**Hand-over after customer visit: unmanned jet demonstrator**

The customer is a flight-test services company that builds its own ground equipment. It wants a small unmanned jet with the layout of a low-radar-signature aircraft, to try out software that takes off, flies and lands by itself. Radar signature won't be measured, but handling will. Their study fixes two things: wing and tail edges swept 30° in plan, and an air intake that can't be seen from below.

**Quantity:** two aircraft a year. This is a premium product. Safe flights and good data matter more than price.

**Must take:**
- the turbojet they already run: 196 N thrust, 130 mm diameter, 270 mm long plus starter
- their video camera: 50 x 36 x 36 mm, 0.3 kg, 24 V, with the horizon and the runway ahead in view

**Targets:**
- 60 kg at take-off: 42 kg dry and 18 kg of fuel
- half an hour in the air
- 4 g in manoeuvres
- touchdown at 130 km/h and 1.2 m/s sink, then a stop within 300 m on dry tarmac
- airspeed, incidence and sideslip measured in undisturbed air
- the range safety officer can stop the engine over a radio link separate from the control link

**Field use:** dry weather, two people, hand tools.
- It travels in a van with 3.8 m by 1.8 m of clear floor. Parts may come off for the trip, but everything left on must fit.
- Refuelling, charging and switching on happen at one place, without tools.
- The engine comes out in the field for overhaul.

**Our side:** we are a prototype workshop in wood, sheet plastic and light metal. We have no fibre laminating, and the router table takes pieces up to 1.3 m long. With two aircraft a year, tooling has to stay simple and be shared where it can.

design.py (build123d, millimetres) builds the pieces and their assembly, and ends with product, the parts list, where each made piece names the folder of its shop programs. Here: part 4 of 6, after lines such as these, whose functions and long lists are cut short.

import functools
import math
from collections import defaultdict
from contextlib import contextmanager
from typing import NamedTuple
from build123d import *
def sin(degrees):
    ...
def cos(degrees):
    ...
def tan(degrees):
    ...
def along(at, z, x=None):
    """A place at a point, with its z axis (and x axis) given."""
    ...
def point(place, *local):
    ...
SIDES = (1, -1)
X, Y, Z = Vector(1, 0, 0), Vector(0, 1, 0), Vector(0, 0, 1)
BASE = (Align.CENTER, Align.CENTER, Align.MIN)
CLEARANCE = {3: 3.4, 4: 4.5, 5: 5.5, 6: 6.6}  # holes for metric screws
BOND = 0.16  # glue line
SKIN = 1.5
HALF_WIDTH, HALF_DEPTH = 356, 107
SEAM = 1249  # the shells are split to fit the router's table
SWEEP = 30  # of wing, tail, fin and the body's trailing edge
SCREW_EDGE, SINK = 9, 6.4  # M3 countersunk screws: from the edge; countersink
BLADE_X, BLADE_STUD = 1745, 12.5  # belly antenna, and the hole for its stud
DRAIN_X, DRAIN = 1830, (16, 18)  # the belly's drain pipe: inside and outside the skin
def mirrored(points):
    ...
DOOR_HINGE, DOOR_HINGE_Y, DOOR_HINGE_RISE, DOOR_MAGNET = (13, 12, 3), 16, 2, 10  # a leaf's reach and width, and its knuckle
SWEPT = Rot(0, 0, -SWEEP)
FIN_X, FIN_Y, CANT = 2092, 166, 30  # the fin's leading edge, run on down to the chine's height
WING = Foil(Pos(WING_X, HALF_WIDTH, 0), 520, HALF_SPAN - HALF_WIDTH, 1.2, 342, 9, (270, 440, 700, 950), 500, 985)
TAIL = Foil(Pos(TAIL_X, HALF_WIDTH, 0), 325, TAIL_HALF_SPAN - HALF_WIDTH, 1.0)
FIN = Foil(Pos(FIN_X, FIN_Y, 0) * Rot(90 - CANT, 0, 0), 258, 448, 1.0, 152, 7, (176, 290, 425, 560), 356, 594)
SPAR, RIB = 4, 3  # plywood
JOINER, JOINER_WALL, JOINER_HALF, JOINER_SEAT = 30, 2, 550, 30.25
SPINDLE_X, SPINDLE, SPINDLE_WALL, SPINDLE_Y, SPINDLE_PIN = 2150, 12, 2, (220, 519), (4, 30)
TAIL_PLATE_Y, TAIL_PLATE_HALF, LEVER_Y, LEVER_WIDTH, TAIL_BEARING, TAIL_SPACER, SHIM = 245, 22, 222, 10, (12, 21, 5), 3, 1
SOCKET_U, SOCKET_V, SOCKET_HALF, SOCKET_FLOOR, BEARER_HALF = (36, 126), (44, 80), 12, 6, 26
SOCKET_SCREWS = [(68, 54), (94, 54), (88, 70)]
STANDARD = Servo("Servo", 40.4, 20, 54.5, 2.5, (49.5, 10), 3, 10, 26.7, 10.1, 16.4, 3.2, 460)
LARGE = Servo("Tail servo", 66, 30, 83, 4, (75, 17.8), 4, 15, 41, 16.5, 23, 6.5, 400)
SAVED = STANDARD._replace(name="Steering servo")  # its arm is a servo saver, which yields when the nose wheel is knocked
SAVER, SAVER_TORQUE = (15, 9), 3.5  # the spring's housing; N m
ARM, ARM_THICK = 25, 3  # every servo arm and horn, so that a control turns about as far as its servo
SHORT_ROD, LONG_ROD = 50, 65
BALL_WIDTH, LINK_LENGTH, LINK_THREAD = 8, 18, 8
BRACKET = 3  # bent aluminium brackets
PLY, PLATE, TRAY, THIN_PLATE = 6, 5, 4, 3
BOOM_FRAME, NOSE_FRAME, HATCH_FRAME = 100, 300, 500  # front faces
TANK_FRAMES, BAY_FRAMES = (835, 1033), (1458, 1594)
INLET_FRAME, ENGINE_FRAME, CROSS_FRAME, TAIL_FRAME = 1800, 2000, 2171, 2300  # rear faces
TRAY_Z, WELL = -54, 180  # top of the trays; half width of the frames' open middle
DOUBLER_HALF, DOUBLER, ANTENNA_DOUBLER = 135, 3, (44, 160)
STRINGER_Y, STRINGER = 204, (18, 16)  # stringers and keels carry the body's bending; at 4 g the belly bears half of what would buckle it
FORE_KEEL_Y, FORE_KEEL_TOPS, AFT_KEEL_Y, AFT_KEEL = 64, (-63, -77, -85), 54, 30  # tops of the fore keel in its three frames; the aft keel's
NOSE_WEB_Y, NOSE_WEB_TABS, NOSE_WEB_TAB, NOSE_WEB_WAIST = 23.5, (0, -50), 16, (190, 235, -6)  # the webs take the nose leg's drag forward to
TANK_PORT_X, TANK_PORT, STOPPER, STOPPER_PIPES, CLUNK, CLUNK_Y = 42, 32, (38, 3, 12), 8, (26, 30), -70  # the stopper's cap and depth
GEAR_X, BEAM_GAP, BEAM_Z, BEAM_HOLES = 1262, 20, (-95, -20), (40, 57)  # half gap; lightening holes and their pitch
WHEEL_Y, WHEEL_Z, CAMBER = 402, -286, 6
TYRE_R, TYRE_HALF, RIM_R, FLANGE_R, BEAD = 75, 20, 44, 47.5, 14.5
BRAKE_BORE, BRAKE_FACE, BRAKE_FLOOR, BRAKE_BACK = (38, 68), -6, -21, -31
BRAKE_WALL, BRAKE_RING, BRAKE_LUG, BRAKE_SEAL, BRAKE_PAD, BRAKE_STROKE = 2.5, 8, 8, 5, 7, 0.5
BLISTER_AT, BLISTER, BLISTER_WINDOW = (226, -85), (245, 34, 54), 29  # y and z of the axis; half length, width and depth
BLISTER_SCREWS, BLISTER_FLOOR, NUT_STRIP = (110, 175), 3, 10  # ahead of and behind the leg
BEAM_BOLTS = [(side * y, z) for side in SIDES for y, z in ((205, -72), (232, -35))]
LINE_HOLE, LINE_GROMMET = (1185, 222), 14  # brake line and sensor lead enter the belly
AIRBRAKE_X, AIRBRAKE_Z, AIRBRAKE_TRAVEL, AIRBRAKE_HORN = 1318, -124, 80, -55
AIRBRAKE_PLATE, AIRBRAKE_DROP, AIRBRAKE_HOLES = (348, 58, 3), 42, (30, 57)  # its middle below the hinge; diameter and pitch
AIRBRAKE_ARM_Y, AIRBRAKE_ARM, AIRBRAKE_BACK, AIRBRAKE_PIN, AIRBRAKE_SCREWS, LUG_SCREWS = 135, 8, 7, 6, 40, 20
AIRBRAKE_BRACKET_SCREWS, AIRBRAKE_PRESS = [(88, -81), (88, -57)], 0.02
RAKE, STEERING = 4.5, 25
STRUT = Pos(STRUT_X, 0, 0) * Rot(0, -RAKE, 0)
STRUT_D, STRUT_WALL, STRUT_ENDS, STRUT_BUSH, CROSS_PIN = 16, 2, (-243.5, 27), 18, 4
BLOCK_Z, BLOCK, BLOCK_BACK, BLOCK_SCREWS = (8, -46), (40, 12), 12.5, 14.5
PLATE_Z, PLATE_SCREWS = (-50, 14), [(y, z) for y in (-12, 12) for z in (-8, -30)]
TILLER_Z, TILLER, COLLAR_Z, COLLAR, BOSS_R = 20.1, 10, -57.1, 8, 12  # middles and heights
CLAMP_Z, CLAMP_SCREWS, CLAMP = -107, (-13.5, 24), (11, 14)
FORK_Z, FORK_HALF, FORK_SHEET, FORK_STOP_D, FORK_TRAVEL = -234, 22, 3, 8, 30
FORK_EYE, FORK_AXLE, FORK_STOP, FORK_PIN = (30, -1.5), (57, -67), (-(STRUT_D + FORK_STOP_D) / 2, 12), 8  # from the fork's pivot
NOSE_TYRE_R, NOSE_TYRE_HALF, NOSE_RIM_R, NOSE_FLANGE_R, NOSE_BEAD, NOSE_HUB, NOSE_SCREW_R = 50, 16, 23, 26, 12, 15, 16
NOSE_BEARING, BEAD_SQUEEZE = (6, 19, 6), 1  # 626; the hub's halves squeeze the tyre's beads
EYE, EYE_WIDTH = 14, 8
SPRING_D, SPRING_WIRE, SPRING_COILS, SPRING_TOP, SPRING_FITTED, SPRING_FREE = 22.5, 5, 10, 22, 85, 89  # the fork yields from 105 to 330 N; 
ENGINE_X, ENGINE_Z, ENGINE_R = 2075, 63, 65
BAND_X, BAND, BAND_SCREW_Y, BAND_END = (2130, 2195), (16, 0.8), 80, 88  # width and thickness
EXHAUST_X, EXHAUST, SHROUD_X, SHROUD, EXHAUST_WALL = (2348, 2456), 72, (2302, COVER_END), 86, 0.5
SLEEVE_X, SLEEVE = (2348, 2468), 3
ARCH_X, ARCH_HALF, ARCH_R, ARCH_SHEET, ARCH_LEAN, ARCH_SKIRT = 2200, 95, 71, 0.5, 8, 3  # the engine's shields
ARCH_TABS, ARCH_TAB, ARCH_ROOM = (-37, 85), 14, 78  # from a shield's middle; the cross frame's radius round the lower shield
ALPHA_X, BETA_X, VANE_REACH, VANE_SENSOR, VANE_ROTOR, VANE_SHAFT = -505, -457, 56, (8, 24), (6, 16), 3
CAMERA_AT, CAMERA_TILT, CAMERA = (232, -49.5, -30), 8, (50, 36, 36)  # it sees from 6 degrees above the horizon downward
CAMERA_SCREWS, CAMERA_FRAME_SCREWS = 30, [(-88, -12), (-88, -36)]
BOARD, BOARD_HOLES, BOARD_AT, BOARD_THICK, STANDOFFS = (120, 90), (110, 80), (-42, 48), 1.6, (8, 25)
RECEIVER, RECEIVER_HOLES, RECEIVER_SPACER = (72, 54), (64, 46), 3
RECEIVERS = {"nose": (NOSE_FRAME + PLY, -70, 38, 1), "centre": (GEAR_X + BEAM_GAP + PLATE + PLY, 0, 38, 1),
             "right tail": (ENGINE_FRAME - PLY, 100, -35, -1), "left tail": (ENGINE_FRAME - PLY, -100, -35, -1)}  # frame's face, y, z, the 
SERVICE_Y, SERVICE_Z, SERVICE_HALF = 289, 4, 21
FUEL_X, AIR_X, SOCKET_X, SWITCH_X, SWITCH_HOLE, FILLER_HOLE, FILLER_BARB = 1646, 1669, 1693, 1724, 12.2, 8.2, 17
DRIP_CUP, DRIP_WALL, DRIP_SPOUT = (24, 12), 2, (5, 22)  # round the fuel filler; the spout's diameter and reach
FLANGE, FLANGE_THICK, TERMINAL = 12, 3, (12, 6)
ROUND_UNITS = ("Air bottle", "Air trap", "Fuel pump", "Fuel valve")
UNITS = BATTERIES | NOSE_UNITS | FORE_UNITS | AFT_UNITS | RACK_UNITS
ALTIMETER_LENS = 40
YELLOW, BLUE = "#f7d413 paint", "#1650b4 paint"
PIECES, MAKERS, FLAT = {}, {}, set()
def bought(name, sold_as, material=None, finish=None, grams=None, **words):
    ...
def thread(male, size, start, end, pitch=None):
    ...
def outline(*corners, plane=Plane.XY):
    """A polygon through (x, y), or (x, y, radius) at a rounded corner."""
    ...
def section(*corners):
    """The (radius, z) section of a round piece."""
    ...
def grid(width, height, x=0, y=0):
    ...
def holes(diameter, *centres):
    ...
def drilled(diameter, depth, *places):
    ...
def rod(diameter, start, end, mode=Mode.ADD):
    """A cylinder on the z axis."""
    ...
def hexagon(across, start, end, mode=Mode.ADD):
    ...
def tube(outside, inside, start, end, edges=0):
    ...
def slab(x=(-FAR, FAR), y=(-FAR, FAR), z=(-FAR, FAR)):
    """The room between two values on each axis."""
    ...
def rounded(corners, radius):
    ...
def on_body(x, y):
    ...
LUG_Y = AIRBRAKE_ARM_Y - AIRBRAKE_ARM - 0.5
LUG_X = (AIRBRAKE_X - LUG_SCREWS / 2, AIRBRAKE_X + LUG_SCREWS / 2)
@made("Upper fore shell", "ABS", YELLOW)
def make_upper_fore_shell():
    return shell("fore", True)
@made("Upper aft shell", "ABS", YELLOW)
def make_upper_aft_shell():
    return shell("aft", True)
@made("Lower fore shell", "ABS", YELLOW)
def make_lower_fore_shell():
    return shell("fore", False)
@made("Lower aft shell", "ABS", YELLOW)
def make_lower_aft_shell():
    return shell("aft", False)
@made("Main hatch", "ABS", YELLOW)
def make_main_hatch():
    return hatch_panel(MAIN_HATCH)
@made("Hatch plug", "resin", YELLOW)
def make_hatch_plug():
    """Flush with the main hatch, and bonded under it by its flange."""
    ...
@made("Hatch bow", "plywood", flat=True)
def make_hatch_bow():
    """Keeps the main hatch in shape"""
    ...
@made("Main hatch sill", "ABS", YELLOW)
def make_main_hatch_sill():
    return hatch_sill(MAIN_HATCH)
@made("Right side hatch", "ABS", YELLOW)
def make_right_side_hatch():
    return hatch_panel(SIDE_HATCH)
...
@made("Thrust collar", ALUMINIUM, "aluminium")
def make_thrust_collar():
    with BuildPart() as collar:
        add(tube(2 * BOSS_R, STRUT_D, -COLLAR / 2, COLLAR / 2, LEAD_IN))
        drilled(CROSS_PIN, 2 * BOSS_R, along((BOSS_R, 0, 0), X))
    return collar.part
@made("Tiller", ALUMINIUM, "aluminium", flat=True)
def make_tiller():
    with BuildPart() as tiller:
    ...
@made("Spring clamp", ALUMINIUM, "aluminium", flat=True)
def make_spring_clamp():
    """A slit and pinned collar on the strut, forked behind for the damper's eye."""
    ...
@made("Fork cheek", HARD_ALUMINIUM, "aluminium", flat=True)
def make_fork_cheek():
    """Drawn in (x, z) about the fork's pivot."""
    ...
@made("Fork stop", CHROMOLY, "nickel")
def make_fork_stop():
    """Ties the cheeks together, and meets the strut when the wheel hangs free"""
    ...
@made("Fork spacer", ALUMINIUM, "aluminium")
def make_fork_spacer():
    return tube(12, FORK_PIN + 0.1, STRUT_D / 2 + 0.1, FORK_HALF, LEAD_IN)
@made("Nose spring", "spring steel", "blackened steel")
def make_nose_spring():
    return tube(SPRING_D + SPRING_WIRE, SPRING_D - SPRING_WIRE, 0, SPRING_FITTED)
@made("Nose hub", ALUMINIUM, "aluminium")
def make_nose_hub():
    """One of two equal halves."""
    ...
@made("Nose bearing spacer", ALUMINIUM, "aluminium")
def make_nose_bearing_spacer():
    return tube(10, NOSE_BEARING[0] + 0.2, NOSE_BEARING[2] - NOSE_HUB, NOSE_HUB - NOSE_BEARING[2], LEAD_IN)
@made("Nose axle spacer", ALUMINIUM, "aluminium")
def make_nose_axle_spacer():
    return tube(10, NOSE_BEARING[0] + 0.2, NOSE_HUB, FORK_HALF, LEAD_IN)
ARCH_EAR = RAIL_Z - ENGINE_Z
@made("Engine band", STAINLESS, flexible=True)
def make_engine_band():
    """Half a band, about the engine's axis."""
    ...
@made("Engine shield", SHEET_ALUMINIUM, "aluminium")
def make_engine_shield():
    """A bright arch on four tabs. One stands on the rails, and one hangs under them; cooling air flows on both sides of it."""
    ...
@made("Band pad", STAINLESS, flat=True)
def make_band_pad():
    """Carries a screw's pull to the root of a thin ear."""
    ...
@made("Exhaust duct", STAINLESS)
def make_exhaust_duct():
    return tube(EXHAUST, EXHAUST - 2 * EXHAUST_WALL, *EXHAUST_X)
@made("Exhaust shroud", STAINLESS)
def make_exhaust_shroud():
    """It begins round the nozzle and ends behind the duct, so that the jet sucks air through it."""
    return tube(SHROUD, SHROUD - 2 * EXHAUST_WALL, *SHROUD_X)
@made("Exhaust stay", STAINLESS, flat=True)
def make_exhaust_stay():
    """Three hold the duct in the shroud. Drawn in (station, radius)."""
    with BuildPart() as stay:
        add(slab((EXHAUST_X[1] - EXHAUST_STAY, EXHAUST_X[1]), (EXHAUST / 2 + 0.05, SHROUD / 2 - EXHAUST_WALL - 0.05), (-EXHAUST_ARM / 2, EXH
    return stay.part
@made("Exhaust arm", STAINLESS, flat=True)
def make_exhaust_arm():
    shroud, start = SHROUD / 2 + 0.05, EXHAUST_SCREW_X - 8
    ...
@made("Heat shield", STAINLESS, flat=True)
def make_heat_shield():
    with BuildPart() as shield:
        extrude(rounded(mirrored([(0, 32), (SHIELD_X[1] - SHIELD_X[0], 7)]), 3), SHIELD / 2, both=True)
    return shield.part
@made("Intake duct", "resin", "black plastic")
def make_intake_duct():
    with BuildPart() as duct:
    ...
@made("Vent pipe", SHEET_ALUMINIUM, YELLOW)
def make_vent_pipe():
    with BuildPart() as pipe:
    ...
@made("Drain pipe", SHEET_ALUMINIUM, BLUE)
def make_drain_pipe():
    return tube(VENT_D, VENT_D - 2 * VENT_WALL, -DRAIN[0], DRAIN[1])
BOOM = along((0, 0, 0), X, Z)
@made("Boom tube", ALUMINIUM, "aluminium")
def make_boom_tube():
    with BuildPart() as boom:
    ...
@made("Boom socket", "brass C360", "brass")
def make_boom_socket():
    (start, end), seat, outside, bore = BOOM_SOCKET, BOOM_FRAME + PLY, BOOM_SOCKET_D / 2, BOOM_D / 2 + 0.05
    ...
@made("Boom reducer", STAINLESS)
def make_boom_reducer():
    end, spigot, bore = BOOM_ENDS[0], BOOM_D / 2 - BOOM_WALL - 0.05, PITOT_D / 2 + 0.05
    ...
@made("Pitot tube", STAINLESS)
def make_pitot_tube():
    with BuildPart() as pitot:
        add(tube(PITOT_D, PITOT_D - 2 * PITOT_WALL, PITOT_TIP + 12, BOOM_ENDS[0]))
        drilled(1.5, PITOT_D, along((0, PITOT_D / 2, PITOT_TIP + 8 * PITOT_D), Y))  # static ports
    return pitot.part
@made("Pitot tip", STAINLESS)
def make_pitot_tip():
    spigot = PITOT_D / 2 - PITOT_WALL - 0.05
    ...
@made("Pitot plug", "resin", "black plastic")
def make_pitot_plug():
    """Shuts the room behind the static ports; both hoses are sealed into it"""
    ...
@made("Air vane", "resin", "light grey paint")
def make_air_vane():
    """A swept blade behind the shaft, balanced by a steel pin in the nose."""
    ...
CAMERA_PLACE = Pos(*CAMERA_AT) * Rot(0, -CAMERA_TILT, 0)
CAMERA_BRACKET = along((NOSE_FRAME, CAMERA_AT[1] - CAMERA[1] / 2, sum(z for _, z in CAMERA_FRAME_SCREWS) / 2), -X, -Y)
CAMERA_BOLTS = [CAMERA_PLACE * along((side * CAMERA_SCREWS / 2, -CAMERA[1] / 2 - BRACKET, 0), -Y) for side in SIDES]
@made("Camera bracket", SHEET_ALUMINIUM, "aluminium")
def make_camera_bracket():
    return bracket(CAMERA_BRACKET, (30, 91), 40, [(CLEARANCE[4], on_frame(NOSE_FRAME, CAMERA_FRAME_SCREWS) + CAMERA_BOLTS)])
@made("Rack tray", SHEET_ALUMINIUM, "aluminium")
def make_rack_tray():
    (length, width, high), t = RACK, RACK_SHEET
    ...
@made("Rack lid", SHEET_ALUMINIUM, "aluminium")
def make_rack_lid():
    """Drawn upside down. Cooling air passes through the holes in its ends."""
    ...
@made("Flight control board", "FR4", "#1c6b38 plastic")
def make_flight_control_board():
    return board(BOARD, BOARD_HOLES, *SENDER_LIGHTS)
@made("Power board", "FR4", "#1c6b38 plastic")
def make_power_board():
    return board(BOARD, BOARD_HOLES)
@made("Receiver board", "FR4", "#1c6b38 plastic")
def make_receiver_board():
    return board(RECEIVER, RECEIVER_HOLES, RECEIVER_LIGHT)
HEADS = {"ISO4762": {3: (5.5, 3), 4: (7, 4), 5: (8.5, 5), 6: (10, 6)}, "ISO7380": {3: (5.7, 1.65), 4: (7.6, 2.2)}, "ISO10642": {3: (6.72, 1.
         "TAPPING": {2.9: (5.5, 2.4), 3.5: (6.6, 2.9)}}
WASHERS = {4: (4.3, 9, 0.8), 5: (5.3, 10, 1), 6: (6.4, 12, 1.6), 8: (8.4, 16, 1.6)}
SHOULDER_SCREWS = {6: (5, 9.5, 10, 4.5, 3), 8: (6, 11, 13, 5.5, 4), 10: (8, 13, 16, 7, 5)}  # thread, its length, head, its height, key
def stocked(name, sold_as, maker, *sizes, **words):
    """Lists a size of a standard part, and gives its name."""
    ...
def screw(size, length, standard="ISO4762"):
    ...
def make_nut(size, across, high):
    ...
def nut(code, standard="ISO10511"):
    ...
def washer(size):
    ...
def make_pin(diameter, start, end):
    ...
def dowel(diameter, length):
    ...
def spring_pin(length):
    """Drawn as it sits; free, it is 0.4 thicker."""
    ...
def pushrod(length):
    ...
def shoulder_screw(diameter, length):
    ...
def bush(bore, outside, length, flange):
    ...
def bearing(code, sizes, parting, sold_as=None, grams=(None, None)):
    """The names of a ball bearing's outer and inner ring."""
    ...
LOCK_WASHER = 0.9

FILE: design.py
def make_servo_case(servo):
    middle = servo.nose - servo.length / 2
    with BuildPart() as case:
        with Locations((middle, 0, -servo.down)):
            Box(servo.length, servo.width, servo.down + servo.up, align=BASE)
        fillet(case.edges().filter_by(Axis.Z), 1.5)
        with BuildSketch():
            with Locations((middle, 0)):
                RectangleRounded(servo.ears, servo.width - 2, 2)
            holes(servo.screw + 0.4, *servo_holes(servo))
        extrude(amount=servo.ear)
        rod(0.65 * servo.width, servo.up, servo.up + 1.5)
        rod(6.1, servo.up - 4, servo.up + 1.5, Mode.SUBTRACT)
    return case.part


def make_servo_output(servo):
    with BuildPart() as output:
        rod(6, servo.up - 3.9, servo.arm_top)
        with BuildSketch(Plane.XY.offset(servo.arm_top)):
            add(rounded(mirrored([(-5.5, 5.5), (ARM + 4, 3.5)]), 3))
            holes(3, (ARM, 0))
        extrude(amount=-ARM_THICK)
        if servo is SAVED:
            rod(SAVER[0], servo.arm_top, servo.arm_top + SAVER[1])
    return output.part


for kind, grams, amps in ((STANDARD, 65, 5), (SAVED, 72, 5), (LARGE, 170, 9)):
    sold = (f"digital servo {kind.length} x {kind.width}, {kind.torque} N m and {amps} A stalled at 7.4 V, steel gears, with aluminium "
            + (f"servo saver that yields at {SAVER_TORQUE} N m" if kind is SAVED else "arm"))
    stocked(f"{kind.name} case", sold, make_servo_case, kind, material="aluminium", finish="black paint", grams=grams - 6)
    stocked(f"{kind.name} output", sold, make_servo_output, kind, material="aluminium", finish="aluminium", grams=6,
            threads=[thread(False, 3, (ARM, 0, kind.arm_top), (ARM, 0, kind.arm_top - ARM_THICK))])

BALL_LINK = "ball link M3, 18 long, with flanged ball"


@bought("Link socket", BALL_LINK, "pa6", "black plastic", 1, threads=[thread(False, 3, (LINK_LENGTH, 0, 0), (LINK_LENGTH - LINK_THREAD - 1, 0, 0))])
def make_link_socket():
    with BuildPart() as link:
        Cylinder(5, 4.6)
        revolve(outline((3, 0), (3, 2), (8, 3), (LINK_LENGTH, 3), (LINK_LENGTH, 0)), Axis.X)
        Sphere(3.55, mode=Mode.SUBTRACT)
        drilled(3, LINK_THREAD + 1, along((LINK_LENGTH, 0, 0), X))
    return link.part


@bought("Link ball", BALL_LINK, "brass", "brass", 1)
def make_link_ball():
    with BuildPart() as ball:
        Sphere(3.5)
        Cylinder(2.5, BALL_WIDTH)
        Cylinder(1.6, BALL_WIDTH, mode=Mode.SUBTRACT)
    return ball.part

def tyre_section(radius, half, rim, flange, bead):
    """A round tread on beads that lie between the hub's flanges."""
    middle = radius - half
    with BuildSketch(Plane.XZ) as shape:
        with BuildLine():
            ThreePointArc((middle, -half), (radius, 0), (middle, half))
            Polyline((flange + 0.3, bead), (rim, bead), (rim, -bead), (flange + 0.3, -bead))
            for side in SIDES:
                TangentArc((middle, side * half), (flange + 0.3, side * bead), tangent=(-1, 0))
        make_face()
        holes(1.6, *[(middle + half * cos(a), half * sin(a)) for a in (-42, -14, 14, 42)])  # the tread's grooves
    return shape.sketch


@bought("Main tyre", "pneumatic tyre 150 x 40 with tube and angled valve, 170 km/h", "rubber", "black rubber", 260)
def make_main_tyre():
    valve = along((RIM_R + 3, 0, 4), (-cos(30), 0, sin(30)))
    with BuildPart() as tyre:
        revolve(tyre_section(TYRE_R, TYRE_HALF, RIM_R, FLANGE_R, BEAD), Axis.Z)
        with Locations(valve):
            Cylinder(2.5, 17, align=BASE)
        with BuildSketch(Plane.XZ):
            with Locations(((TYRE_R + RIM_R) / 2 - 0.5, 0)):
                Ellipse((TYRE_R - RIM_R) / 2 - 3, TYRE_HALF - 4.5)
        revolve(axis=Axis.Z, mode=Mode.SUBTRACT)
        drilled(2, 24, valve * Pos(0, 0, 17))
    return tyre.part


@bought("Nose tyre", "solid tyre 100 x 32 with steel bead rings, for a split rim, 170 km/h", "rubber", "black rubber", 130)
def make_nose_tyre():
    with BuildPart() as tyre:
        revolve(tyre_section(NOSE_TYRE_R, NOSE_TYRE_HALF, NOSE_RIM_R - 0.5, NOSE_FLANGE_R, NOSE_BEAD + BEAD_SQUEEZE), Axis.Z)  # drawn free
    return tyre.part


@bought("Brake seal", "cup seal 38 x 68 x 5 for a ring brake, NBR", "rubber NBR", "black rubber", 9)
def make_brake_seal():
    """Drawn free: the cylinder squeezes its lips by a tenth of its width."""
    inner, outer, lip = BRAKE_BORE[0] / 2, BRAKE_BORE[1] / 2, 0.85
    with BuildPart() as seal:
        revolve(section((inner + 0.25, 0), (outer - 0.25, 0), (outer + lip, -BRAKE_SEAL), (outer - 1.5, -BRAKE_SEAL), (outer - 4, -2), (inner + 4, -2),
                        (inner + 1.5, -BRAKE_SEAL), (inner - lip, -BRAKE_SEAL)), Axis.Z)
    return seal.part


@bought("Brake nipple", "banjo nipple M5 for 4 mm tube", "brass", "brass", 4, threads=[thread(True, 5, (0, 0, 0), (0, 0, -5))])
def make_brake_nipple():
    with BuildPart() as nipple:
        rod(5, -5, 0)
        rod(8, 0, 9)
        hexagon(7, 9, 12)
        with Locations(along((0, 0, 6), Y)):
            rod(3, 0, 12)
        with Locations(along((0, 0, 6), Y)):
            rod(1.8, 0, 12, Mode.SUBTRACT)
        rod(2.4, -5, 8, Mode.SUBTRACT)
    return nipple.part


@bought("Wheel sensor", "Hall sensor M8 x 1, 24 V", "stainless steel", "steel", 12, threads=[thread(True, 8, (0, 0, 0), (0, 0, 22), 1)])
def make_wheel_sensor():
    return make_pin(8, 0, 24)


DAMPER_SOLD, PISTON_Z, DAMPER_END = "oil damper with eyes, 15 mm stroke", -78, -82
SEAT_Z = -SPRING_TOP - SPRING_FITTED


def damper_eye(z, width, hole, seat):
    """An eye on the y axis at z, with its neck to the spring's seat."""
    with BuildSketch(Plane.XZ) as eye:
        SlotCenterPoint((0, (z + seat) / 2), (0, z), EYE)
        with Locations((0, seat)):
            Rectangle(EYE, EYE, align=(Align.CENTER, Align.MAX if seat < z else Align.MIN), mode=Mode.SUBTRACT)
        holes(hole, (0, z))
    extrude(eye.sketch, width / 2, both=True)


@bought("Damper body", DAMPER_SOLD, "aluminium", "black paint", 32)
def make_damper_body():
    with BuildPart() as body:
        damper_eye(0, EYE_WIDTH, 5.1, 3 - SPRING_TOP)
        rod(SPRING_D + SPRING_WIRE, -SPRING_TOP, 3 - SPRING_TOP)
        rod(16, DAMPER_END, -SPRING_TOP)
        rod(12, PISTON_Z, PISTON_Z + 6 + DAMPER_STROKE, Mode.SUBTRACT)
        rod(6.1, DAMPER_END, PISTON_Z, Mode.SUBTRACT)
    return body.part


@bought("Damper rod", DAMPER_SOLD, "steel", "chrome", 14, threads=[thread(True, 6, (0, 0, SEAT_Z), (0, 0, SEAT_Z - 9))])
def make_damper_rod():
    with BuildPart() as piston:
        rod(11.9, PISTON_Z, PISTON_Z + 6)
        rod(6, SEAT_Z - 9, PISTON_Z)
    return piston.part


@bought("Spring seat", "spring seat with eye 8, M6, for the damper", "aluminium", "black paint", 14, threads=[thread(False, 6, (0, 0, SEAT_Z), (0, 0, SEAT_Z - 11))])
def make_spring_seat():
    with BuildPart() as seat:
        damper_eye(-DAMPER_LENGTH, STRUT_D, FORK_PIN + 0.1, SEAT_Z - 3)
        rod(SPRING_D + SPRING_WIRE, SEAT_Z - 3, SEAT_Z)
        rod(6, SEAT_Z - 11, SEAT_Z, Mode.SUBTRACT)
    return seat.part


TURBOJET = "turbojet engine 196 N, 130 x 270, 110000 rpm, with 12 V starter motor"


def blades(count, *corners, twist=0):
    """Thin radial plates of a (radius, z) outline, in the piece that is being built."""
    middle = sum(z for _, z in corners) / len(corners)
    blade = Pos(0, 0, middle) * Rot(twist, 0, 0) * Pos(0, 0.6, -middle) * Solid.extrude(section(*corners).face(), -Y * 1.2)
    add([Rot(0, 0, 360 * k / count) * blade for k in range(count)])


@bought("Turbojet case", TURBOJET, "stainless steel", "steel", 2050)
def make_turbojet_case():
    with BuildPart() as case:
        revolve(section((38, -9), (44, -9), (44, 2), (ENGINE_R, 16, 10), (ENGINE_R, 180), (40, 212), (33, 270), (32, 270), (38, 210), (38, 198), (ENGINE_R - 2, 176),
                        (ENGINE_R - 2, 32), (48, 32), (38, 26), (34, 12), (34, -3)), Axis.Z)  # intake, casing and nozzle
        revolve(section((5.1, 42), (56, 42), (56, 47), (14, 50), (14, 184), (24, 188), (24, 197), (5.1, 197)), Axis.Z)  # diffuser and shaft tunnel
        revolve(section((20, 186), (20, 62), (56, 62), (56, 168), (54, 168), (54, 64), (22, 64), (22, 186), (23, 189), (20, 189)), Axis.Z)  # combustor
        revolve(section((0, -49), (9, -46), (16, -34), (16, -8), (6, -1), (0, -1)), Axis.Z)  # starter
        blades(3, (14, -18), (42, -9), (42, -7), (14, -12))
        blades(12, (52, 34), (64, 34), (64, 46), (52, 46))
        blades(11, (23, 189), (44, 189), (41, 196), (23, 196))
    return case.part


@bought("Turbojet spool", TURBOJET, "steel", "steel", 350)
def make_turbojet_spool():
    with BuildPart() as spool:
        revolve(section((0, 0), (6, 0), (10, 12), (17, 30), (47, 39), (47, 41), (5, 41), (5, 198), (24, 198), (24, 208), (0, 214)), Axis.Z)
        blades(12, (8, 10), (33, 10), (37, 26.5), (46, 33), (46, 40), (8, 40))
        blades(19, (23, 199), (37, 199), (37, 207), (23, 207), twist=35)
    return spool.part


VANE_SOLD = "magnetic angle transducer 8 x 24 on ball bearings, 3 mm shaft, "


def make_vane_sensor():
    (across, length), (bore, room) = [size / 2 for size in VANE_SENSOR], [size / 2 + 0.05 for size in VANE_ROTOR]
    with BuildPart() as case:
        rod(2 * across, -length, length)
        rod(2 * bore, -room, room, Mode.SUBTRACT)
        rod(VANE_SHAFT + 0.1, -length, length, Mode.SUBTRACT)
    return case.part


def make_vane_shaft(start, end):
    with BuildPart() as shaft:
        rod(VANE_SHAFT, start, end)
        Cylinder(VANE_ROTOR[0] / 2, VANE_ROTOR[1])
    return shaft.part


for kind, ends, both in (("Incidence", (-VANE_REACH - 1.9, VANE_REACH + 1.9), "two ends"), ("Sideslip", (-10, VANE_REACH + 1.9), "one end")):
    stocked(f"{kind} sensor", VANE_SOLD + both, make_vane_sensor, material="stainless steel", finish="steel", grams=7)
    stocked(f"{kind} shaft", VANE_SOLD + both, make_vane_shaft, *ends, material="stainless steel", finish="steel", grams=5)


@bought("Camera", "colour video camera 24 V 3 W with lens", "aluminium", "black paint", 300,
        threads=[thread(False, 4, (side * CAMERA_SCREWS / 2, -CAMERA[1] / 2, 0), (side * CAMERA_SCREWS / 2, 7 - CAMERA[1] / 2, 0)) for side in SIDES])
def make_camera():
    with BuildPart() as camera:
        Box(*CAMERA)
        fillet(camera.edges().filter_by(Axis.X), 3)
        with Locations(along((-CAMERA[0] / 2, 0, 0), -X)):
            Cylinder(12, 14, align=BASE)
        drilled(4, 7, *[along((side * CAMERA_SCREWS / 2, -CAMERA[1] / 2, 0), -Y) for side in SIDES])
    return camera.part


@bought("GPS antenna", "GPS antenna, stud mounted M8 x 1", "plastic", "black plastic", 15, threads=[thread(True, 8, (0, 0, 0), (0, 0, -10), 1)])
def make_gps_antenna():
    with BuildPart() as antenna:
        revolve(section((0, -10), (4, -10), (4, 0), (6, 0), (6, 16, 1.5), (0, 16)), Axis.Z)
    return antenna.part


@bought("Blade antenna", "UHF blade antenna, stud mounted M12", "plastic", BLUE, 90, threads=[thread(True, 12, (0, 0, 0), (0, 0, -12), 1.75)])
def make_blade_antenna():
    with BuildPart() as antenna:
        for z, x, length, half in ((0, 0, 52, 10), (5, 0, 47, 6), (71, 10, 40, 3)):
            with BuildSketch(Plane.XY.offset(z)):
                with Locations((x, 0)):
                    Ellipse(length, half)
        loft(ruled=True)
        rod(12, -12, 0)
    return antenna.part


STOPPER_RISE, STOPPER_REACH, STOPPER_NIPPLE = 9.5, 16, 22  # of its elbows above the tank, and of the pick-up's nipple below its top


@bought("Tank stopper", "expanding tank stopper for a 32 hole, NBR, with two elbows and a pick-up nipple for 6 mm tube", "rubber NBR", "black rubber", 22)
def make_tank_stopper():
    """Drawn tightened. The left elbow leads down to the nipple, the right one is the vent."""
    cap, high, deep = STOPPER
    with BuildPart() as stopper:
        revolve(section((0, high), (cap / 2, high), (cap / 2, 0), (TANK_PORT / 2 + 0.4, 0), (TANK_PORT / 2 + 0.4, 2 - deep), (TANK_PORT / 2 - 1, -deep), (0, -deep)), Axis.Z)
        for side in SIDES:
            with Locations((0, side * STOPPER_PIPES, -STOPPER_NIPPLE if side < 0 else 0)):
                Cylinder(3.5, STOPPER_RISE + 4 + STOPPER_NIPPLE * (side < 0), align=BASE)
            with Locations(along((0, side * STOPPER_PIPES, STOPPER_RISE), Y * side)):
                Cylinder(3, STOPPER_REACH, align=BASE)
            drilled(4, STOPPER_RISE + 2.5 + STOPPER_NIPPLE, (0, side * STOPPER_PIPES, STOPPER_RISE + 2.5))
            drilled(3.5, STOPPER_REACH, along((0, side * (STOPPER_PIPES + STOPPER_REACH), STOPPER_RISE), Y * side))
    return stopper.part


@bought("Fuel clunk", "weighted fuel pick-up 26 x 30 with felt filter, for 6 mm tube", "brass", "light grey felt", 35)
def make_fuel_clunk():
    across, high = CLUNK
    with BuildPart() as clunk:
        revolve(section((0, 0), (across / 2, 0, 2), (across / 2, high, 6), (3, high), (3, high + 8), (2, high + 8), (2, 4), (0, 4)), Axis.Z)
    return clunk.part


DOOR_HINGE_SOLD = "stainless steel butt hinge 26 x 12, for bonding"


def make_grommet(hole, sheet):
    bore, neck, head = hole / 2 - 2, hole / 2, 1.5
    with BuildPart() as bush:
        revolve(section((bore, head), (neck + 2, head), (neck + 2, 0), (neck, 0), (neck, -sheet), (neck + 0.6, -sheet), (neck - 0.5, -sheet - head), (bore, -sheet - head)), Axis.Z)
    return bush.part


def grommet(hole, sheet):
    return stocked(f"Grommet {hole}", f"push-in cable bush with a tapered lip, for a {hole} mm hole in {sheet} mm sheet", make_grommet, hole, sheet,
                   material="rubber", finish="black rubber", grams=round(hole ** 2 / 185, 1), flexible=True)


@bought("Exhaust sleeve", "ceramic felt sleeve 86 x 3, for 1000 C", "ceramic felt", "light grey felt", 22)
def make_exhaust_sleeve():
    return tube(SHROUD + 2 * SLEEVE, SHROUD + BOND, *SLEEVE_X)


def bulkhead_fitting(nose, barb, bore):
    """A fitting with a hexagon, an M8 x 1 shank and a hose barb. nose: diameter and height."""
    with BuildPart() as fitting:
        hexagon(12, 0, 4)
        rod(nose[0], 4, nose[1])
        rod(8, -10, 0)
        rod(barb, -FILLER_BARB, -10)
        rod(bore, -FILLER_BARB, nose[1], Mode.SUBTRACT)
    return fitting.part


# Fuel and air have fittings that take only their own hoses, and so have the two pressures
FITTINGS = {"Filling coupling": ("self-sealing bulkhead fuel coupling M8 x 1, with hose barb", (10, 12), 5.5, 3.5),
            "Air valve": ("Schrader filling valve, bulkhead M8 x 1, with barb for 4 mm tube", (7.7, 18), 4, 2),
            "Pitot union": ("miniature quick coupling for 3 mm tube, bulkhead M8 x 1, socket on the panel", (9, 14), 3.5, 1.5),
            "Static union": ("miniature quick coupling for 3 mm tube, bulkhead M8 x 1, plug on the panel", (6, 14), 3.5, 1.5)}
for kind, (sold, *sizes) in FITTINGS.items():
    stocked(kind, sold, bulkhead_fitting, *sizes, material="brass", finish="nickel", grams=12, threads=[thread(True, 8, (0, 0, 0), (0, 0, -10), 1)])

COAX_THREAD, COAX_ENDS = (6.35, 0.706), (-12, 10)  # SMA, 1/4 x 36


@bought("Coax adapter", "SMA bulkhead adapter, 50 ohm", "brass", "brass", 4, threads=[thread(True, COAX_THREAD[0], (0, 0, 0), (0, 0, COAX_ENDS[0]), COAX_THREAD[1])])
def make_coax_adapter():
    with BuildPart() as adapter:
        hexagon(9.5, 0, 2)
        rod(COAX_THREAD[0], *COAX_ENDS)
    return adapter.part


@bought("Coax nut", "SMA panel nut 1/4 x 36", "brass", "brass", 0.5, threads=[thread(False, COAX_THREAD[0], (0, 0, 0), (0, 0, 2), COAX_THREAD[1])])
def make_coax_nut():
    return make_nut(COAX_THREAD[0], 9.5, 2)


@bought("Sealing washer", "silicone washer 3.4 x 10 x 0.6", "silicone", "black rubber", 0.1)
def make_sealing_washer():
    return tube(10, CLEARANCE[3], 0, 0.6)


def door_magnet(thick):
    return stocked(f"Magnet {DOOR_MAGNET}x{thick}", f"MAGNET {DOOR_MAGNET}x{thick}", make_pin, DOOR_MAGNET, 0, thick)


def hinge_half(way, drop, *knuckles):
    """A leaf of the door's hinge, about the y axis. It reaches forward (-1) or aft (1), and down by drop; knuckles: from and to."""
    reach, width, barrel = DOOR_HINGE
    with BuildPart() as half:
        add(slab(sorted((way * (barrel / 2 + 0.2), way * reach)), (-width / 2, width / 2), (-drop, -0.03)))
        for span in knuckles:
            add(slab(sorted((0, way * barrel)), span, (-barrel / 2, -0.03)))
            with Locations(along((0, 0, 0), Y)):
                rod(barrel, *span)
        with Locations(along((0, 0, 0), Y)):
            rod(*((1.4, -width / 2, width / 2) if way < 0 else (1.5, -width, width, Mode.SUBTRACT)))
    return half.part


@bought("Hinge leaf", DOOR_HINGE_SOLD, "stainless steel", "steel", 2.5)
def make_hinge_leaf():
    return hinge_half(-1, DOOR_HINGE_RISE - BOND, *[sorted((side * 3.05, side * DOOR_HINGE[1] / 2)) for side in SIDES])


@bought("Hinge flap", DOOR_HINGE_SOLD, "stainless steel", "steel", 2.5)
def make_hinge_flap():
    return hinge_half(1, DOOR_HINGE_RISE + 0.05, (-3, 3))


@bought("Panel socket", "circular socket M16, 12 ways, with fibre contacts and an insert that is set to one of six key positions", "zinc", "nickel", 12, threads=[thread(True, 16, (0, 0, z), (0, 0, end), 1) for z, end in ((0, -8), (2, 8))])
def make_panel_socket():
    with BuildPart() as socket:
        revolve(section((0, -12), (6, -12), (6, -8), (8, -8), (8, 0), (9.5, 0), (9.5, 2), (8, 2), (8, 8), (6, 8), (6, 1), (0, 1)), Axis.Z)
    return socket.part


@bought("Socket nut", "panel nut M16 x 1", "brass", "nickel", 2, threads=[thread(False, 16, (0, 0, 0), (0, 0, 3), 1)])
def make_socket_nut():
    return make_nut(16, 19, 3)


@bought("Cable plug", "circular plug M16, 12 ways, with fibre contacts and an insert that is set to one of six key positions", "zinc", "nickel", 16, threads=[thread(False, 16, (0, 0, 3), (0, 0, 8), 1)])
def make_cable_plug():
    with BuildPart() as plug:
        revolve(section((0, 1), (5.9, 1), (5.9, 8), (8, 8), (8, 3), (9.5, 3), (9.5, 13), (7, 15), (6, 30), (0, 30)), Axis.Z)
    return plug.part


@bought("Socket cap", "dust cap M16 x 1", "pa6", "black plastic", 2, threads=[thread(False, 16, (0, 0, 3), (0, 0, 8), 1)])
def make_socket_cap():
    with BuildPart() as cap:
        revolve(section((0, 8), (8, 8), (8, 3), (9.5, 3), (9.5, 10), (0, 10)), Axis.Z)
    return cap.part


@bought("Master switch", "locking toggle switch M12, 3 poles, 30 V 25 A", "plastic", "nickel", 30, threads=[thread(True, 12, (0, 0, -TRAY), (0, 0, 8), 1.75)])
def make_master_switch():
    with BuildPart() as switch:
        add(slab((-14.5, 14.5), (-9.5, 9.5), (-TRAY - 20, -TRAY)))
        rod(12, -TRAY, 8)
        rod(5, 8, 24)
    return switch.part


def make_unit(name):
    """A bought unit on its flanges, with its terminal on top."""
    unit = UNITS[name]
    length, width, high = unit.size
    with BuildPart() as box:
        with BuildSketch():
            Rectangle(length + 2 * FLANGE, width - 10)
            holes(CLEARANCE[4], *unit_screws(unit))
        extrude(amount=FLANGE_THICK)
        if name in ROUND_UNITS:
            with Locations(along((0, 0, high - width / 2 - 0.5), X)):
                Cylinder(width / 2, length)
        else:
            extrude(rounded(mirrored([(-length / 2, width / 2), (length / 2, width / 2)]), 3), high, dir=Z)
        rod(TERMINAL[0], high - 5, high + TERMINAL[1])
        if name == "Radar altimeter":
            rod(ALTIMETER_LENS, -HALF_DEPTH - TRAY_Z + 1, 0)
    return box.part


for kind, unit in UNITS.items():
    stocked(kind, unit.sold_as, make_unit, kind, material="plastic" if "plastic" in unit.finish else "aluminium", finish=unit.finish, grams=unit.grams)


# ======== Assembly. Each function below puts its copies in the order of the work, and notes their bodies, joins and joints ========
# Screws in tapped metal that have neither lock nut nor lock washer are set with thread-locking compound, which is not listed as a join

CHINE_Z = -WHEEL_Z + (TYRE_R - TYRE_HALF) * cos(CAMBER) + TYRE_HALF  # above the floor
PLACES, BODIES = defaultdict(list), defaultdict(list, airframe=[])
JOINS, JOINTS, DRIVES, LOOPS, STOPS, SPRINGS, CABLES = [], [], [], [], [], [], []
STEPS = [[]]  # the order of assembly, followed by the steps of the groups that are being built
HERE, OVER = Location(), Rot(180, 0, 0)


def flipped(vector, hand=-1):
    return Vector(vector.X, hand * vector.Y, vector.Z)


def listed(vector):
    return [round(value, 4) + 0.0 for value in vector]

class Bench(NamedTuple):
    """A frame in which copies are placed, and the body that they go to. With hand -1 its y is mirrored."""
    frame: Location
    hand: int = 1
    body: str = "airframe"

    def at(self, place):
        plane = Plane(place)
        return self._replace(frame=self.frame * Location(Plane(*[flipped(v, self.hand) for v in (plane.origin, plane.x_dir, plane.z_dir)])))

    def on_side(self, side):
        return self._replace(hand=self.hand * side)

    def underside(self):
        return self.at(OVER).on_side(-1)

    def moving(self, body):
        return self._replace(body=body)

    def point(self, at):
        return listed(point(self.frame, *flipped(Vector(at), self.hand)))

    def way(self, direction):
        return listed(point(self.frame, *flipped(Vector(direction), self.hand)) - self.frame.position)

    def coming(self, way, travel):
        return {"path": [self.way(move) for move in way]} if isinstance(way, list) else {"from": self.way(way.normalized()), "travel": travel}

    def put(self, name, place=HERE, way=None, travel=30, also=False, **joins):
        """Places a copy. It comes along the place's z axis unless a way or a path is given; also: in one step with the last."""
        PLACES[name].append(self.at(place).frame * (OVER if self.hand < 0 and name in FLAT else HERE))
        copy = f"{name}-{len(PLACES[name])}"
        BODIES[self.body].append(copy)
        if also:
            STEPS[-1][-1]["put"].append(copy)
        else:
            STEPS[-1].append({"put": [copy], **self.coming(Plane(place).z_dir if way is None else way, travel)})
        for kind, others in joins.items():
            join(kind, copy, others)
        return copy

    def put_all(self, name, places, way=None, travel=30, **joins):
        """Places copies that come the same way."""
        return [self.put(name, place, way, travel, k > 0, **joins) for k, place in enumerate(places)]

    @contextmanager
    def group(self, name, way, travel=30):
        STEPS.append([])
        yield
        steps = STEPS.pop()
        STEPS[-1] += [{"group": name, "steps": steps}, {"put": [f"@{name}"], **self.coming(way, travel)}]

    def joint(self, name, place, on, travel=None, kind="hinge", **words):
        """The bench's body moves about or along the place's z axis."""
        axis = Plane(place).z_dir * (self.hand if kind == "hinge" else 1)
        JOINTS.append({"name": name, "type": kind, "on": on, "moves": self.body, "at": self.point(place.position), "axis": self.way(axis),
                       **({"range": list(travel)} if travel else {}), **words})

    def loop(self, other, place):
        LOOPS.append({"between": [self.body, other], "at": self.point(place.position), "axis": self.way(Plane(place).z_dir)})

    def bearing(self, rings, place, inner_body, way=None, **joins):
        outer = self.put(rings[0], place, way, **joins)
        return outer, self.moving(inner_body).put(rings[1], place, also=True)


AIRCRAFT = Bench(Pos(0, 0, CHINE_Z))
RIGHT_AND_LEFT = [("right", AIRCRAFT), ("left", AIRCRAFT.on_side(-1))]


def join(kind, copies, others):
    many = lambda some: [some] if isinstance(some, str) else some
    JOINS.extend([a, b, kind] for a in many(copies) for b in many(others))


def frame_at(x, thick=PLY):
    return along((x + thick / 2, 0, 0), X, Y)


def upright(y, x=0, z=0):
    """For a plate that is drawn in (x, z)."""
    return along((x, y, z), -Y, X)


def fit_servo(bench, name, servo, place, arm, way=None, fastener=None):
    """A servo with its arm along a direction, and its screws. Gives the arm's place."""
    crank = along(place.position, Plane(place).z_dir, arm)
    case = bench.put(f"{servo.name} case", place, way, 60)
    output = bench.moving(f"{name} servo").put(f"{servo.name} output", crank, also=True)
    bench.put_all(fastener or screw(3, 6), [place * Pos(x, y, servo.ear) for x, y in servo_holes(servo)], way if isinstance(way, list) else None, 15)
    bench.moving(f"{name} servo").joint(f"{name} servo", crank, "airframe")
    DRIVES.append({"joint": name, "by": [case, output], "rated": round(servo.torque / 3, 1), "peak": servo.torque, "speed": servo.speed})
    return crank


def fit_rod(bench, name, servo, crank, horn, length, way=None, screw_way=None):
    """The pushrod from a servo's arm to a point on the face of a horn. The bench's body is the horn's."""
    axis = Plane(crank).z_dir
    first, second = point(crank, ARM, 0, servo.arm_top + BALL_WIDTH / 2), horn + axis * BALL_WIDTH / 2
    ahead, link = (second - first).normalized(), bench.moving(f"{name} rod")
    ends = [(bench.moving(f"{name} servo"), along(first, axis, ahead)), (bench, along(second, axis, -ahead))]
    with bench.group(f"{name} pushrod", axis if way is None else way, 100 if way else 15):
        link.put(pushrod(length - 2 * (LINK_LENGTH - LINK_THREAD)), along((first + second + ahead * (length - 2 * (LINK_LENGTH - LINK_THREAD))) / 2, ahead))
        for end, place in ends:
            link.put(nut("M3", "ISO4032"), along(point(place, LINK_LENGTH, 0, 0), Plane(place).x_dir), -Plane(place).x_dir, 15)
            link.put("Link socket", place, -Plane(place).x_dir, 15)
            end.put("Link ball", place, also=True)
    for end, place in ends:
        end.put(screw(3, 12), place * Pos(0, 0, BALL_WIDTH / 2), screw_way, 15)
    link.joint(f"{name} rod", ends[0][1], f"{name} servo")  # both ends are ball joints that work in one plane
    link.loop(bench.body, ends[1][1])


def fit_anchors(bench, places, depth, host):
    for place in places:
        bench.put("Anchor nut", place * Pos(0, 0, -depth - 0.05), -Plane(place).z_dir, 10, glue=host)


def fit_panel_screws(bench, places, rise, length=8):
    for place in places:
        bench.put(screw(3, length, "ISO10642"), place * Pos(0, 0, rise + (HEADS["ISO10642"][3][0] - SINK) / 2), travel=12)


def fit_locked_screws(bench, length, places, travel):
    bench.put_all("Lock washer", places, travel=travel)
    bench.put_all(screw(4, length), [place * Pos(0, 0, LOCK_WASHER) for place in places], travel=travel)


def fit_receiver(name):
    (x, y, z, way), screws = RECEIVERS[name], receiver_screws(name)
    AIRCRAFT.put_all("Board spacer", on_frame(x, screws, way))
    AIRCRAFT.put("Receiver board", on_frame(x + way * RECEIVER_SPACER, [(y, z)], way)[0])
    AIRCRAFT.put_all(screw(3, 16), on_frame(x + way * (RECEIVER_SPACER + BOARD_THICK), screws, way))
    AIRCRAFT.put_all(nut("M3"), on_frame(x - way * PLY, screws, -way), travel=8)


def build_belly():
    shells = [AIRCRAFT.put("Lower fore shell", OVER)]
    shells.append(AIRCRAFT.put("Lower aft shell", OVER, X, glue=shells[0]))
    AIRCRAFT.put("Camera window", OVER, Z, 60, glue=shells[0])
    floor = FLOOR_Z + DOUBLER / 2
    AIRCRAFT.put_all("Tank floor", [Pos(x, 0, floor) for x in TANK_X], travel=120, glue=shells[0])
    AIRCRAFT.put("Belly doubler", Pos(GEAR_X, 0, floor), travel=120, glue=shells)
    AIRCRAFT.put("Belly doubler", Pos(AIRBRAKE_X, 0, floor), travel=120, glue=shells[1])
    blade = OVER * on_body(BLADE_X, 0)
    AIRCRAFT.put("Blade antenna", blade)
    inside = blade * Pos(0, 0, -SKIN - BOND) * OVER
    AIRCRAFT.put("Antenna doubler", inside * Pos(0, 0, DOUBLER / 2), travel=120, glue=shells[1])
    AIRCRAFT.put(nut("M12", "ISO4035"), inside * Pos(0, 0, DOUBLER), travel=120)
    drain = OVER * on_body(DRAIN_X, 0)
    boss = AIRCRAFT.put("Vent doubler", drain * Pos(0, 0, -SKIN - BOND - PLY / 2) * OVER, glue=shells[1])
    AIRCRAFT.put("Drain pipe", drain, glue=boss)
    AIRCRAFT.put_all("Seam strap", [Pos(SEAM, 0, 0) * Rot(0, 0, turn) * OVER for turn in (0, 180)], Z, 120, glue=shells)
    for _, bench in RIGHT_AND_LEFT:
        for end, shell_ in zip((-1, 1), shells):
            middle = on_body(GEAR_X + end * sum(BLISTER_SCREWS) / 2, BLISTER_AT[0])
            bench.underside().put("Nut strip", middle * Pos(0, 0, -SKIN - 0.08 - TRAY / 2), -Plane(middle).z_dir, 10, glue=shell_)
        bench.underside().put(grommet(LINE_GROMMET, SKIN), on_body(*LINE_HOLE))
    return shells


def fit_bulkhead(bench, name, place, sheet, lock=None):
    bench.put(name, place)
    bench.put(lock or nut("M8x1", "ISO4035"), place * Pos(0, 0, -sheet) * OVER, travel=18)


def build_service_panel(frame):
    """Under the service door: the fillers for air and fuel, the socket for ground power, and the master switch."""
    top = AIRCRAFT.at(Pos(0, SERVICE_Y, SERVICE_Z))
    with top.group("service panel", X):
        panel = top.put("Service panel", Pos(0, 0, -TRAY / 2), glue=frame)
        top.put("Drip cup", Pos(FUEL_X, 0, 0))
        fit_bulkhead(top, "Filling coupling", Pos(FUEL_X, 0, DRIP_WALL), TRAY + DRIP_WALL)
        fit_bulkhead(top, "Air valve", Pos(AIR_X, 0, 0), TRAY)
        fit_bulkhead(top, "Panel socket", Pos(SOCKET_X, 0, 0), TRAY, "Socket nut")
        top.put("Socket cap", Pos(SOCKET_X, 0, 0))
        top.put("Master switch", Pos(SWITCH_X, 0, 0), -Z)
        top.put(nut("M12", "ISO4035"), Pos(SWITCH_X, 0, 0))
    return panel


def build_frames():
    """The frames, slotted together outside the body. Gives what is glued to the front and to the rear shells, and the keels, which are glued to the belly."""
    with AIRCRAFT.group("frames", Z, 260):
        walls, mains = [AIRCRAFT.put("Root wall", upright(WALL_Y))], []
        for x, way in zip(MAIN_FRAMES, SIDES):
            with AIRCRAFT.group(f"main frame {x}", -Y):
                mains.append(AIRCRAFT.put("Main frame", frame_at(x), glue=walls))
                AIRCRAFT.put("Gear beam", along((GEAR_X - way * (BEAM_GAP + PLATE / 2), 0, 0), X, Y), X * way, glue=mains[-1])
                face = GEAR_X - way * (BEAM_GAP + PLATE + PLY)
                AIRCRAFT.put_all(washer(5), on_frame(face, BEAM_BOLTS, -way))
                AIRCRAFT.put_all(screw(5, 12), on_frame(face - way * WASHERS[5][2], BEAM_BOLTS, -way))
        walls.append(AIRCRAFT.put("Root wall", upright(-WALL_Y), glue=mains))
        AIRCRAFT.put("Wing joiner", upright(0, GEAR_X), travel=2 * JOINER_HALF, glue=walls)
        rear_tank = AIRCRAFT.put("Tank frame", frame_at(TANK_FRAMES[1]), -X, glue=walls)
        bay = AIRCRAFT.put("Bay frame", frame_at(BAY_FRAMES[0]), glue=walls)
        stringers = AIRCRAFT.put_all("Stringer", [Pos(0, side * STRINGER_Y, FRAME_TOP) for side in SIDES], glue=[rear_tank, bay, *mains])
        front_tank = AIRCRAFT.put("Tank frame", frame_at(TANK_FRAMES[0]), -Z, glue=stringers)
        fore_tray = AIRCRAFT.put("Fore tray", Pos(0, 0, TRAY_Z - TRAY / 2), -X, glue=front_tank)
        hatch = AIRCRAFT.put("Hatch frame", frame_at(HATCH_FRAME), -X, 230, glue=[fore_tray, *stringers])
        nose = AIRCRAFT.put("Nose frame", frame_at(NOSE_FRAME), -X, glue=fore_tray)
        webs = AIRCRAFT.put_all("Nose web", [upright(side * NOSE_WEB_Y) for side in SIDES], -X, glue=nose)
        with AIRCRAFT.group("boom mount", -X, 90):
            boom = AIRCRAFT.put("Boom frame", frame_at(BOOM_FRAME), glue=webs)
            AIRCRAFT.put("Boom socket", BOOM, glue=boom)
        tray = AIRCRAFT.put("Aft tray", Pos(0, 0, TRAY_Z - TRAY / 2), travel=150, glue=bay)
        ramp_frame = AIRCRAFT.put("Ramp frame", frame_at(BAY_FRAMES[1]), travel=ENGINE_FRAME - BAY_FRAMES[1] + 20, glue=[tray, *stringers])
        inlet = AIRCRAFT.put("Inlet frame", frame_at(INLET_FRAME - TRAY, TRAY), travel=ENGINE_FRAME - INLET_FRAME + 20, glue=[build_service_panel(ramp_frame), *stringers])
        box = build_engine_box(stringers)
        keels = [AIRCRAFT.put_all(name, [upright(side * y) for side in SIDES], -Z, 60, glue=frames) for name, y, frames in (
            ("Fore keel", FORE_KEEL_Y, [nose, hatch, front_tank, fore_tray]), ("Aft keel", AFT_KEEL_Y, [mains[1], bay, ramp_frame, inlet, box[0]]))]
    fore, aft = [boom, nose, hatch, front_tank, rear_tank, mains[0]], [mains[1], bay, ramp_frame, inlet, *box]
    for _, bench in RIGHT_AND_LEFT:
        fore += [bench.put(f"{name} chine strip") for name in ("Nose", "Battery bay", "Rack bay", "Tank bay")]
        aft += [bench.put("Aft chine strip"), bench.at(WING.root).put("Root fillet rib", streamwise(-RIB / 2), Z)]
    return (fore, aft), (webs + keels[0], keels[1])


def build_engine_box(stringers):
    """The three rear frames with what lies between them, and the ribs in the tails' root fillets. Gives the frames and these ribs.
    It is bonded with a ground bar through all four spindle bearings, which holds them in line."""
    with AIRCRAFT.group("engine box", X):
        front, members = AIRCRAFT.put("Engine frame", frame_at(ENGINE_FRAME - PLY), glue=stringers), []
        for name in ("right tail", "left tail"):
            fit_receiver(name)
        for side, bench in RIGHT_AND_LEFT:
            with bench.group(f"{side} tail plate", X):
                members.append(bench.put("Tail plate", upright(TAIL_PLATE_Y + PLATE / 2)))
                bench.bearing(SPINDLE_RINGS, upright(TAIL_PLATE_Y, SPINDLE_X), f"{side} tail", press=members[-1])
            members.append(bench.put("Fin bearer", BEARER * Pos(-FIN_X, 0, 0), X))
        cross, ribs = AIRCRAFT.put("Cross frame", frame_at(CROSS_FRAME - THIN_PLATE, THIN_PLATE), travel=TAIL_FRAME - CROSS_FRAME + 20), []
        for side, bench in RIGHT_AND_LEFT:
            fin = bench.at(FIN.root * SWEPT)
            fin.put("Fin socket", way=Vector(-sin(SWEEP), cos(SWEEP), 0), travel=100, glue=cross)
            fin.put_all(screw(5, 30), [along((u, v, -SOCKET_HALF), -Z) for u, v in SOCKET_SCREWS], travel=35)
            with bench.group(f"{side} tail root", Y):
                ribs.append(bench.at(TAIL.root).put("Tail root rib", streamwise(-PLATE / 2), glue=[front, cross]))
                bench.bearing(SPINDLE_RINGS, along((SPINDLE_X, HALF_WIDTH, 0), Y), f"{side} tail", press=ribs[-1])
        with AIRCRAFT.group("engine cradle", [X * (PLY + 2), Z * 120]):
            members += [bench.put("Engine rail", Pos(0, 0, RAIL_Z - PLATE / 2)) for _, bench in RIGHT_AND_LEFT]
            fit_shield(along((ARCH_X, 0, RAIL_Z - PLATE + ARCH_EAR), -Z, -Y))
        rear = AIRCRAFT.put("Tail frame", frame_at(TAIL_FRAME - THIN_PLATE, THIN_PLATE), travel=40)
        join("glue", [front, cross, rear], members)
    return [front, cross, rear, *ribs]


def fit_shield(place):
    AIRCRAFT.put("Engine shield", place, travel=100)
    fit_locked_screws(AIRCRAFT, 6, [place * Pos(side * BAND_SCREW_Y, tab, ARCH_EAR + ARCH_SHEET) for side in SIDES for tab in ARCH_TABS], 80)


SPINDLE_RINGS = ["Spindle bearing outer ring", "Spindle bearing inner ring"]


def streamwise(span):
    """For a rib at a span station of a swept surface."""
    return upright(span, span * tan(SWEEP))

def build_nose_gear():
    fixed = AIRCRAFT.at(STRUT)
    strut, fork = fixed.moving("nose strut"), fixed.moving("nose fork")
    with fixed.group("nose strut", Z, 330):
        AIRCRAFT.put("Strut plate", Pos(NOSE_FRAME, 0, 0))
        for z, block in zip(BLOCK_Z, (HERE, OVER)):
            block = Pos(0, 0, z) * block
            fixed.put(bush(STRUT_D, STRUT_BUSH, BLOCK[1], 2 * BOSS_R), block * Pos(0, 0, BLOCK[1] / 2), press=fixed.put("Strut block", block, -X))
        fixed.put_all(screw(4, 30), BLOCK_BOLTS, travel=35)
        with strut.group("strut tube", -Z, 110):
            leg = strut.put("Nose strut")
            strut.put("Strut foot", way=-Z, glue=leg)
            collar = strut.put("Thrust collar", along((0, 0, COLLAR_Z), Z, Y), travel=100)
            strut.put(spring_pin(2 * BOSS_R), upright(BOSS_R, 0, COLLAR_Z), press=[leg, collar])
        tiller = strut.put("Tiller", Pos(0, 0, TILLER_Z))
        strut.put(spring_pin(2 * BOSS_R), along((-BOSS_R, 0, TILLER_Z), X), -X, press=[leg, tiller])
    AIRCRAFT.put("Steering servo bracket", STEERING_BRACKET, Z, 120)
    AIRCRAFT.put_all(screw(5, 16), on_frame(NOSE_FRAME + PLY + BRACKET, PLATE_SCREWS), [X * 110, Z * 150])
    crank = fit_servo(AIRCRAFT, "steering", SAVED, STEERING_SERVO, Y)
    fit_rod(AIRCRAFT.moving("nose strut"), "steering", SAVED, crank, point(STRUT, 0, ARM, TILLER_Z + TILLER / 2), LONG_ROD, [Z * 8, X * 100, Z * 50])
    strut.joint("steering", HERE, "airframe", (-STEERING, STEERING))

    def pin(bench, at, diameter, spacer):
        place, size = upright(0, at[0], at[-1]), SHOULDER_SCREWS[diameter][0]
        bench.put_all(spacer, [place, place * OVER], Vector(1, 0, -1 if diameter == FORK_PIN else 0) if at[0] < FORK_EYE[0] else X, 70)
        bench.put(shoulder_screw(diameter, 2 * (FORK_HALF + FORK_SHEET)), place * Pos(0, 0, FORK_HALF + FORK_SHEET), travel=70)
        bench.put(washer(size), place * OVER * Pos(0, 0, FORK_HALF + FORK_SHEET))
        bench.put(nut(f"M{size}"), place * OVER * Pos(0, 0, FORK_HALF + FORK_SHEET + WASHERS[size][2]))

    clamp = strut.put("Spring clamp", Pos(0, 0, CLAMP_Z), -Z, 160, clamp=leg)
    strut.put(spring_pin(2 * CLAMP[0]), upright(CLAMP[0], 0, CLAMP_Z), press=[leg, clamp])
    with fixed.group("fork", -X, 100):
        bar = upright(0, FORK_STOP[0], FORK_Z + FORK_STOP[1])
        stop = fork.put("Fork stop", bar)
        for side in SIDES:
            fork.put("Fork cheek", upright(side * (FORK_HALF + FORK_SHEET / 2), 0, FORK_Z), Y * side)
            fork.put(screw(4, 10, "ISO7380"), bar * (OVER if side > 0 else HERE) * Pos(0, 0, FORK_HALF + FORK_SHEET))
    pin(fork, (0, FORK_Z), FORK_PIN, "Fork spacer")
    body, piston = fixed.moving("damper"), fixed.moving("damper rod")
    with fixed.group("spring unit", X, 100):
        ends = [body.put("Damper body", DAMPER), piston.put("Damper rod", DAMPER, also=True)]
        spring = strut.put("Nose spring", DAMPER * Pos(0, 0, SEAT_Z), -Plane(DAMPER).z_dir, 110)
        piston.put("Spring seat", DAMPER, -Plane(DAMPER).z_dir)
    pin(fork, FORK_EYE[:1] + (LOWER_EYE.Z,), FORK_PIN, "Fork spacer")
    strut.put_all(screw(5, 30), [upright(-CLAMP[0], x, CLAMP_Z) for x in CLAMP_SCREWS], travel=35)
    strut.put_all(nut("M5"), [upright(CLAMP[0], x, CLAMP_Z) * OVER for x in CLAMP_SCREWS])
    axle = upright(0, FORK_AXLE[0], FORK_Z + FORK_AXLE[1])
    wheel = fixed.at(axle).moving("nose wheel")
    with fixed.group("nose wheel", Vector(1, 0, -1), 90):
        wheel.put("Nose tyre")
        for half in (HERE, OVER):
            hub = wheel.put("Nose hub", half)
            wheel.bearing(bearing(626, NOSE_BEARING, 10.2), half * Pos(0, 0, NOSE_HUB - NOSE_BEARING[2]), "nose fork", press=hub)
            if half is HERE:
                wheel.moving("nose fork").put("Nose bearing spacer", way=-Z, travel=40)
        wheel.put_all(screw(3, 35, "ISO7380"), [Pos(x, y, NOSE_HUB) for x, y in NOSE_SCREWS], travel=40)
        wheel.put_all(nut("M3"), [Pos(x, y, -NOSE_HUB) * OVER for x, y in NOSE_SCREWS])
    pin(fork, (FORK_AXLE[0], FORK_Z + FORK_AXLE[1]), NOSE_BEARING[0], "Nose axle spacer")
    fork.joint("nose fork", upright(0, 0, FORK_Z), "nose strut", (0, FORK_TRAVEL))
    wheel.joint("nose wheel", HERE, "nose fork")
    body.joint("damper", upright(0, UPPER_EYE.X, UPPER_EYE.Z), "nose strut")
    piston.joint("damper stroke", DAMPER, "damper", (0, round(DAMPER_STROKE, 2)), "slide")
    piston.loop("nose fork", upright(0, LOWER_EYE.X, LOWER_EYE.Z))
    STOPS.extend([{"joint": "nose fork", "at": 0, "between": [stop, leg]}, {"joint": "nose fork", "at": FORK_TRAVEL, "between": ends}])
    SPRINGS.append({"copy": spring, "from": ["damper rod", fixed.point(point(DAMPER, 0, 0, SEAT_Z))], "to": ["damper", fixed.point(point(DAMPER, 0, 0, -SPRING_TOP))]})


def build_airbrake():
    moving = AIRCRAFT.moving("airbrake")
    for side, bench in RIGHT_AND_LEFT:
        lug = bench.put("Airbrake lug", upright(LUG_Y, AIRBRAKE_X, AIRBRAKE_Z), -Z)
        bench.put_all(washer(4), [Pos(x, LUG_Y, FLOOR_Z + DOUBLER) for x in LUG_X], travel=200)
        bench.put_all(screw(4, 12), [Pos(x, LUG_Y, FLOOR_Z + DOUBLER + WASHERS[4][2]) for x in LUG_X], travel=200)
        bench.put(dowel(AIRBRAKE_PIN, 2 * AIRBRAKE_ARM), along((AIRBRAKE_X, AIRBRAKE_ARM_Y - 1.5 * AIRBRAKE_ARM, AIRBRAKE_Z), Y), press=lug)
        bench.moving("airbrake").put("Airbrake arm", upright(AIRBRAKE_ARM_Y, AIRBRAKE_X, AIRBRAKE_Z), Y)
    plate = along((AIRBRAKE_X - AIRBRAKE_BACK - AIRBRAKE_PLATE[2] / 2, 0, AIRBRAKE_Z - AIRBRAKE_DROP), -X, Y)
    moving.put("Airbrake plate", plate, -Z, 80)
    moving.put_all(screw(4, 10, "ISO7380"), [plate * Pos(x, y, AIRBRAKE_PLATE[2] / 2) for x, y in grid(2 * AIRBRAKE_ARM_Y, AIRBRAKE_SCREWS)])
    horn = Vector(cos(AIRBRAKE_HORN), 0, sin(AIRBRAKE_HORN))
    with AIRCRAFT.group("airbrake servo", Z, 200):
        AIRCRAFT.put("Airbrake servo bracket", AIRBRAKE_BRACKET)
        crank = fit_servo(AIRCRAFT, "airbrake", STANDARD, AIRBRAKE_SERVO, horn)
    AIRCRAFT.put_all(screw(4, 14), on_frame(MAIN_FRAMES[1] + PLY + BRACKET, AIRBRAKE_BRACKET_SCREWS))
    fit_rod(moving, "airbrake", STANDARD, crank, Vector(AIRBRAKE_X, AIRBRAKE_ARM_Y + AIRBRAKE_ARM / 2, AIRBRAKE_Z) + horn * ARM, LONG_ROD, -Z)
    moving.joint("airbrake", upright(0, AIRBRAKE_X, AIRBRAKE_Z), "airframe", (0, AIRBRAKE_TRAVEL))


def build_fittings():
    """What is screwed to the frames while the body is open."""
    with AIRCRAFT.group("camera", Z, 130):
        AIRCRAFT.put("Camera bracket", CAMERA_BRACKET)
        AIRCRAFT.put("Camera", CAMERA_PLACE, Y)
        AIRCRAFT.put_all(screw(4, 8), CAMERA_BOLTS)
    AIRCRAFT.put_all(washer(4), on_frame(NOSE_FRAME + PLY, CAMERA_FRAME_SCREWS))
    AIRCRAFT.put_all(screw(4, 16), on_frame(NOSE_FRAME + PLY + WASHERS[4][2], CAMERA_FRAME_SCREWS))
    AIRCRAFT.put_all(nut("M4"), on_frame(NOSE_FRAME - BRACKET, CAMERA_FRAME_SCREWS, -1), travel=12)
    for name in ("nose", "centre"):
        fit_receiver(name)
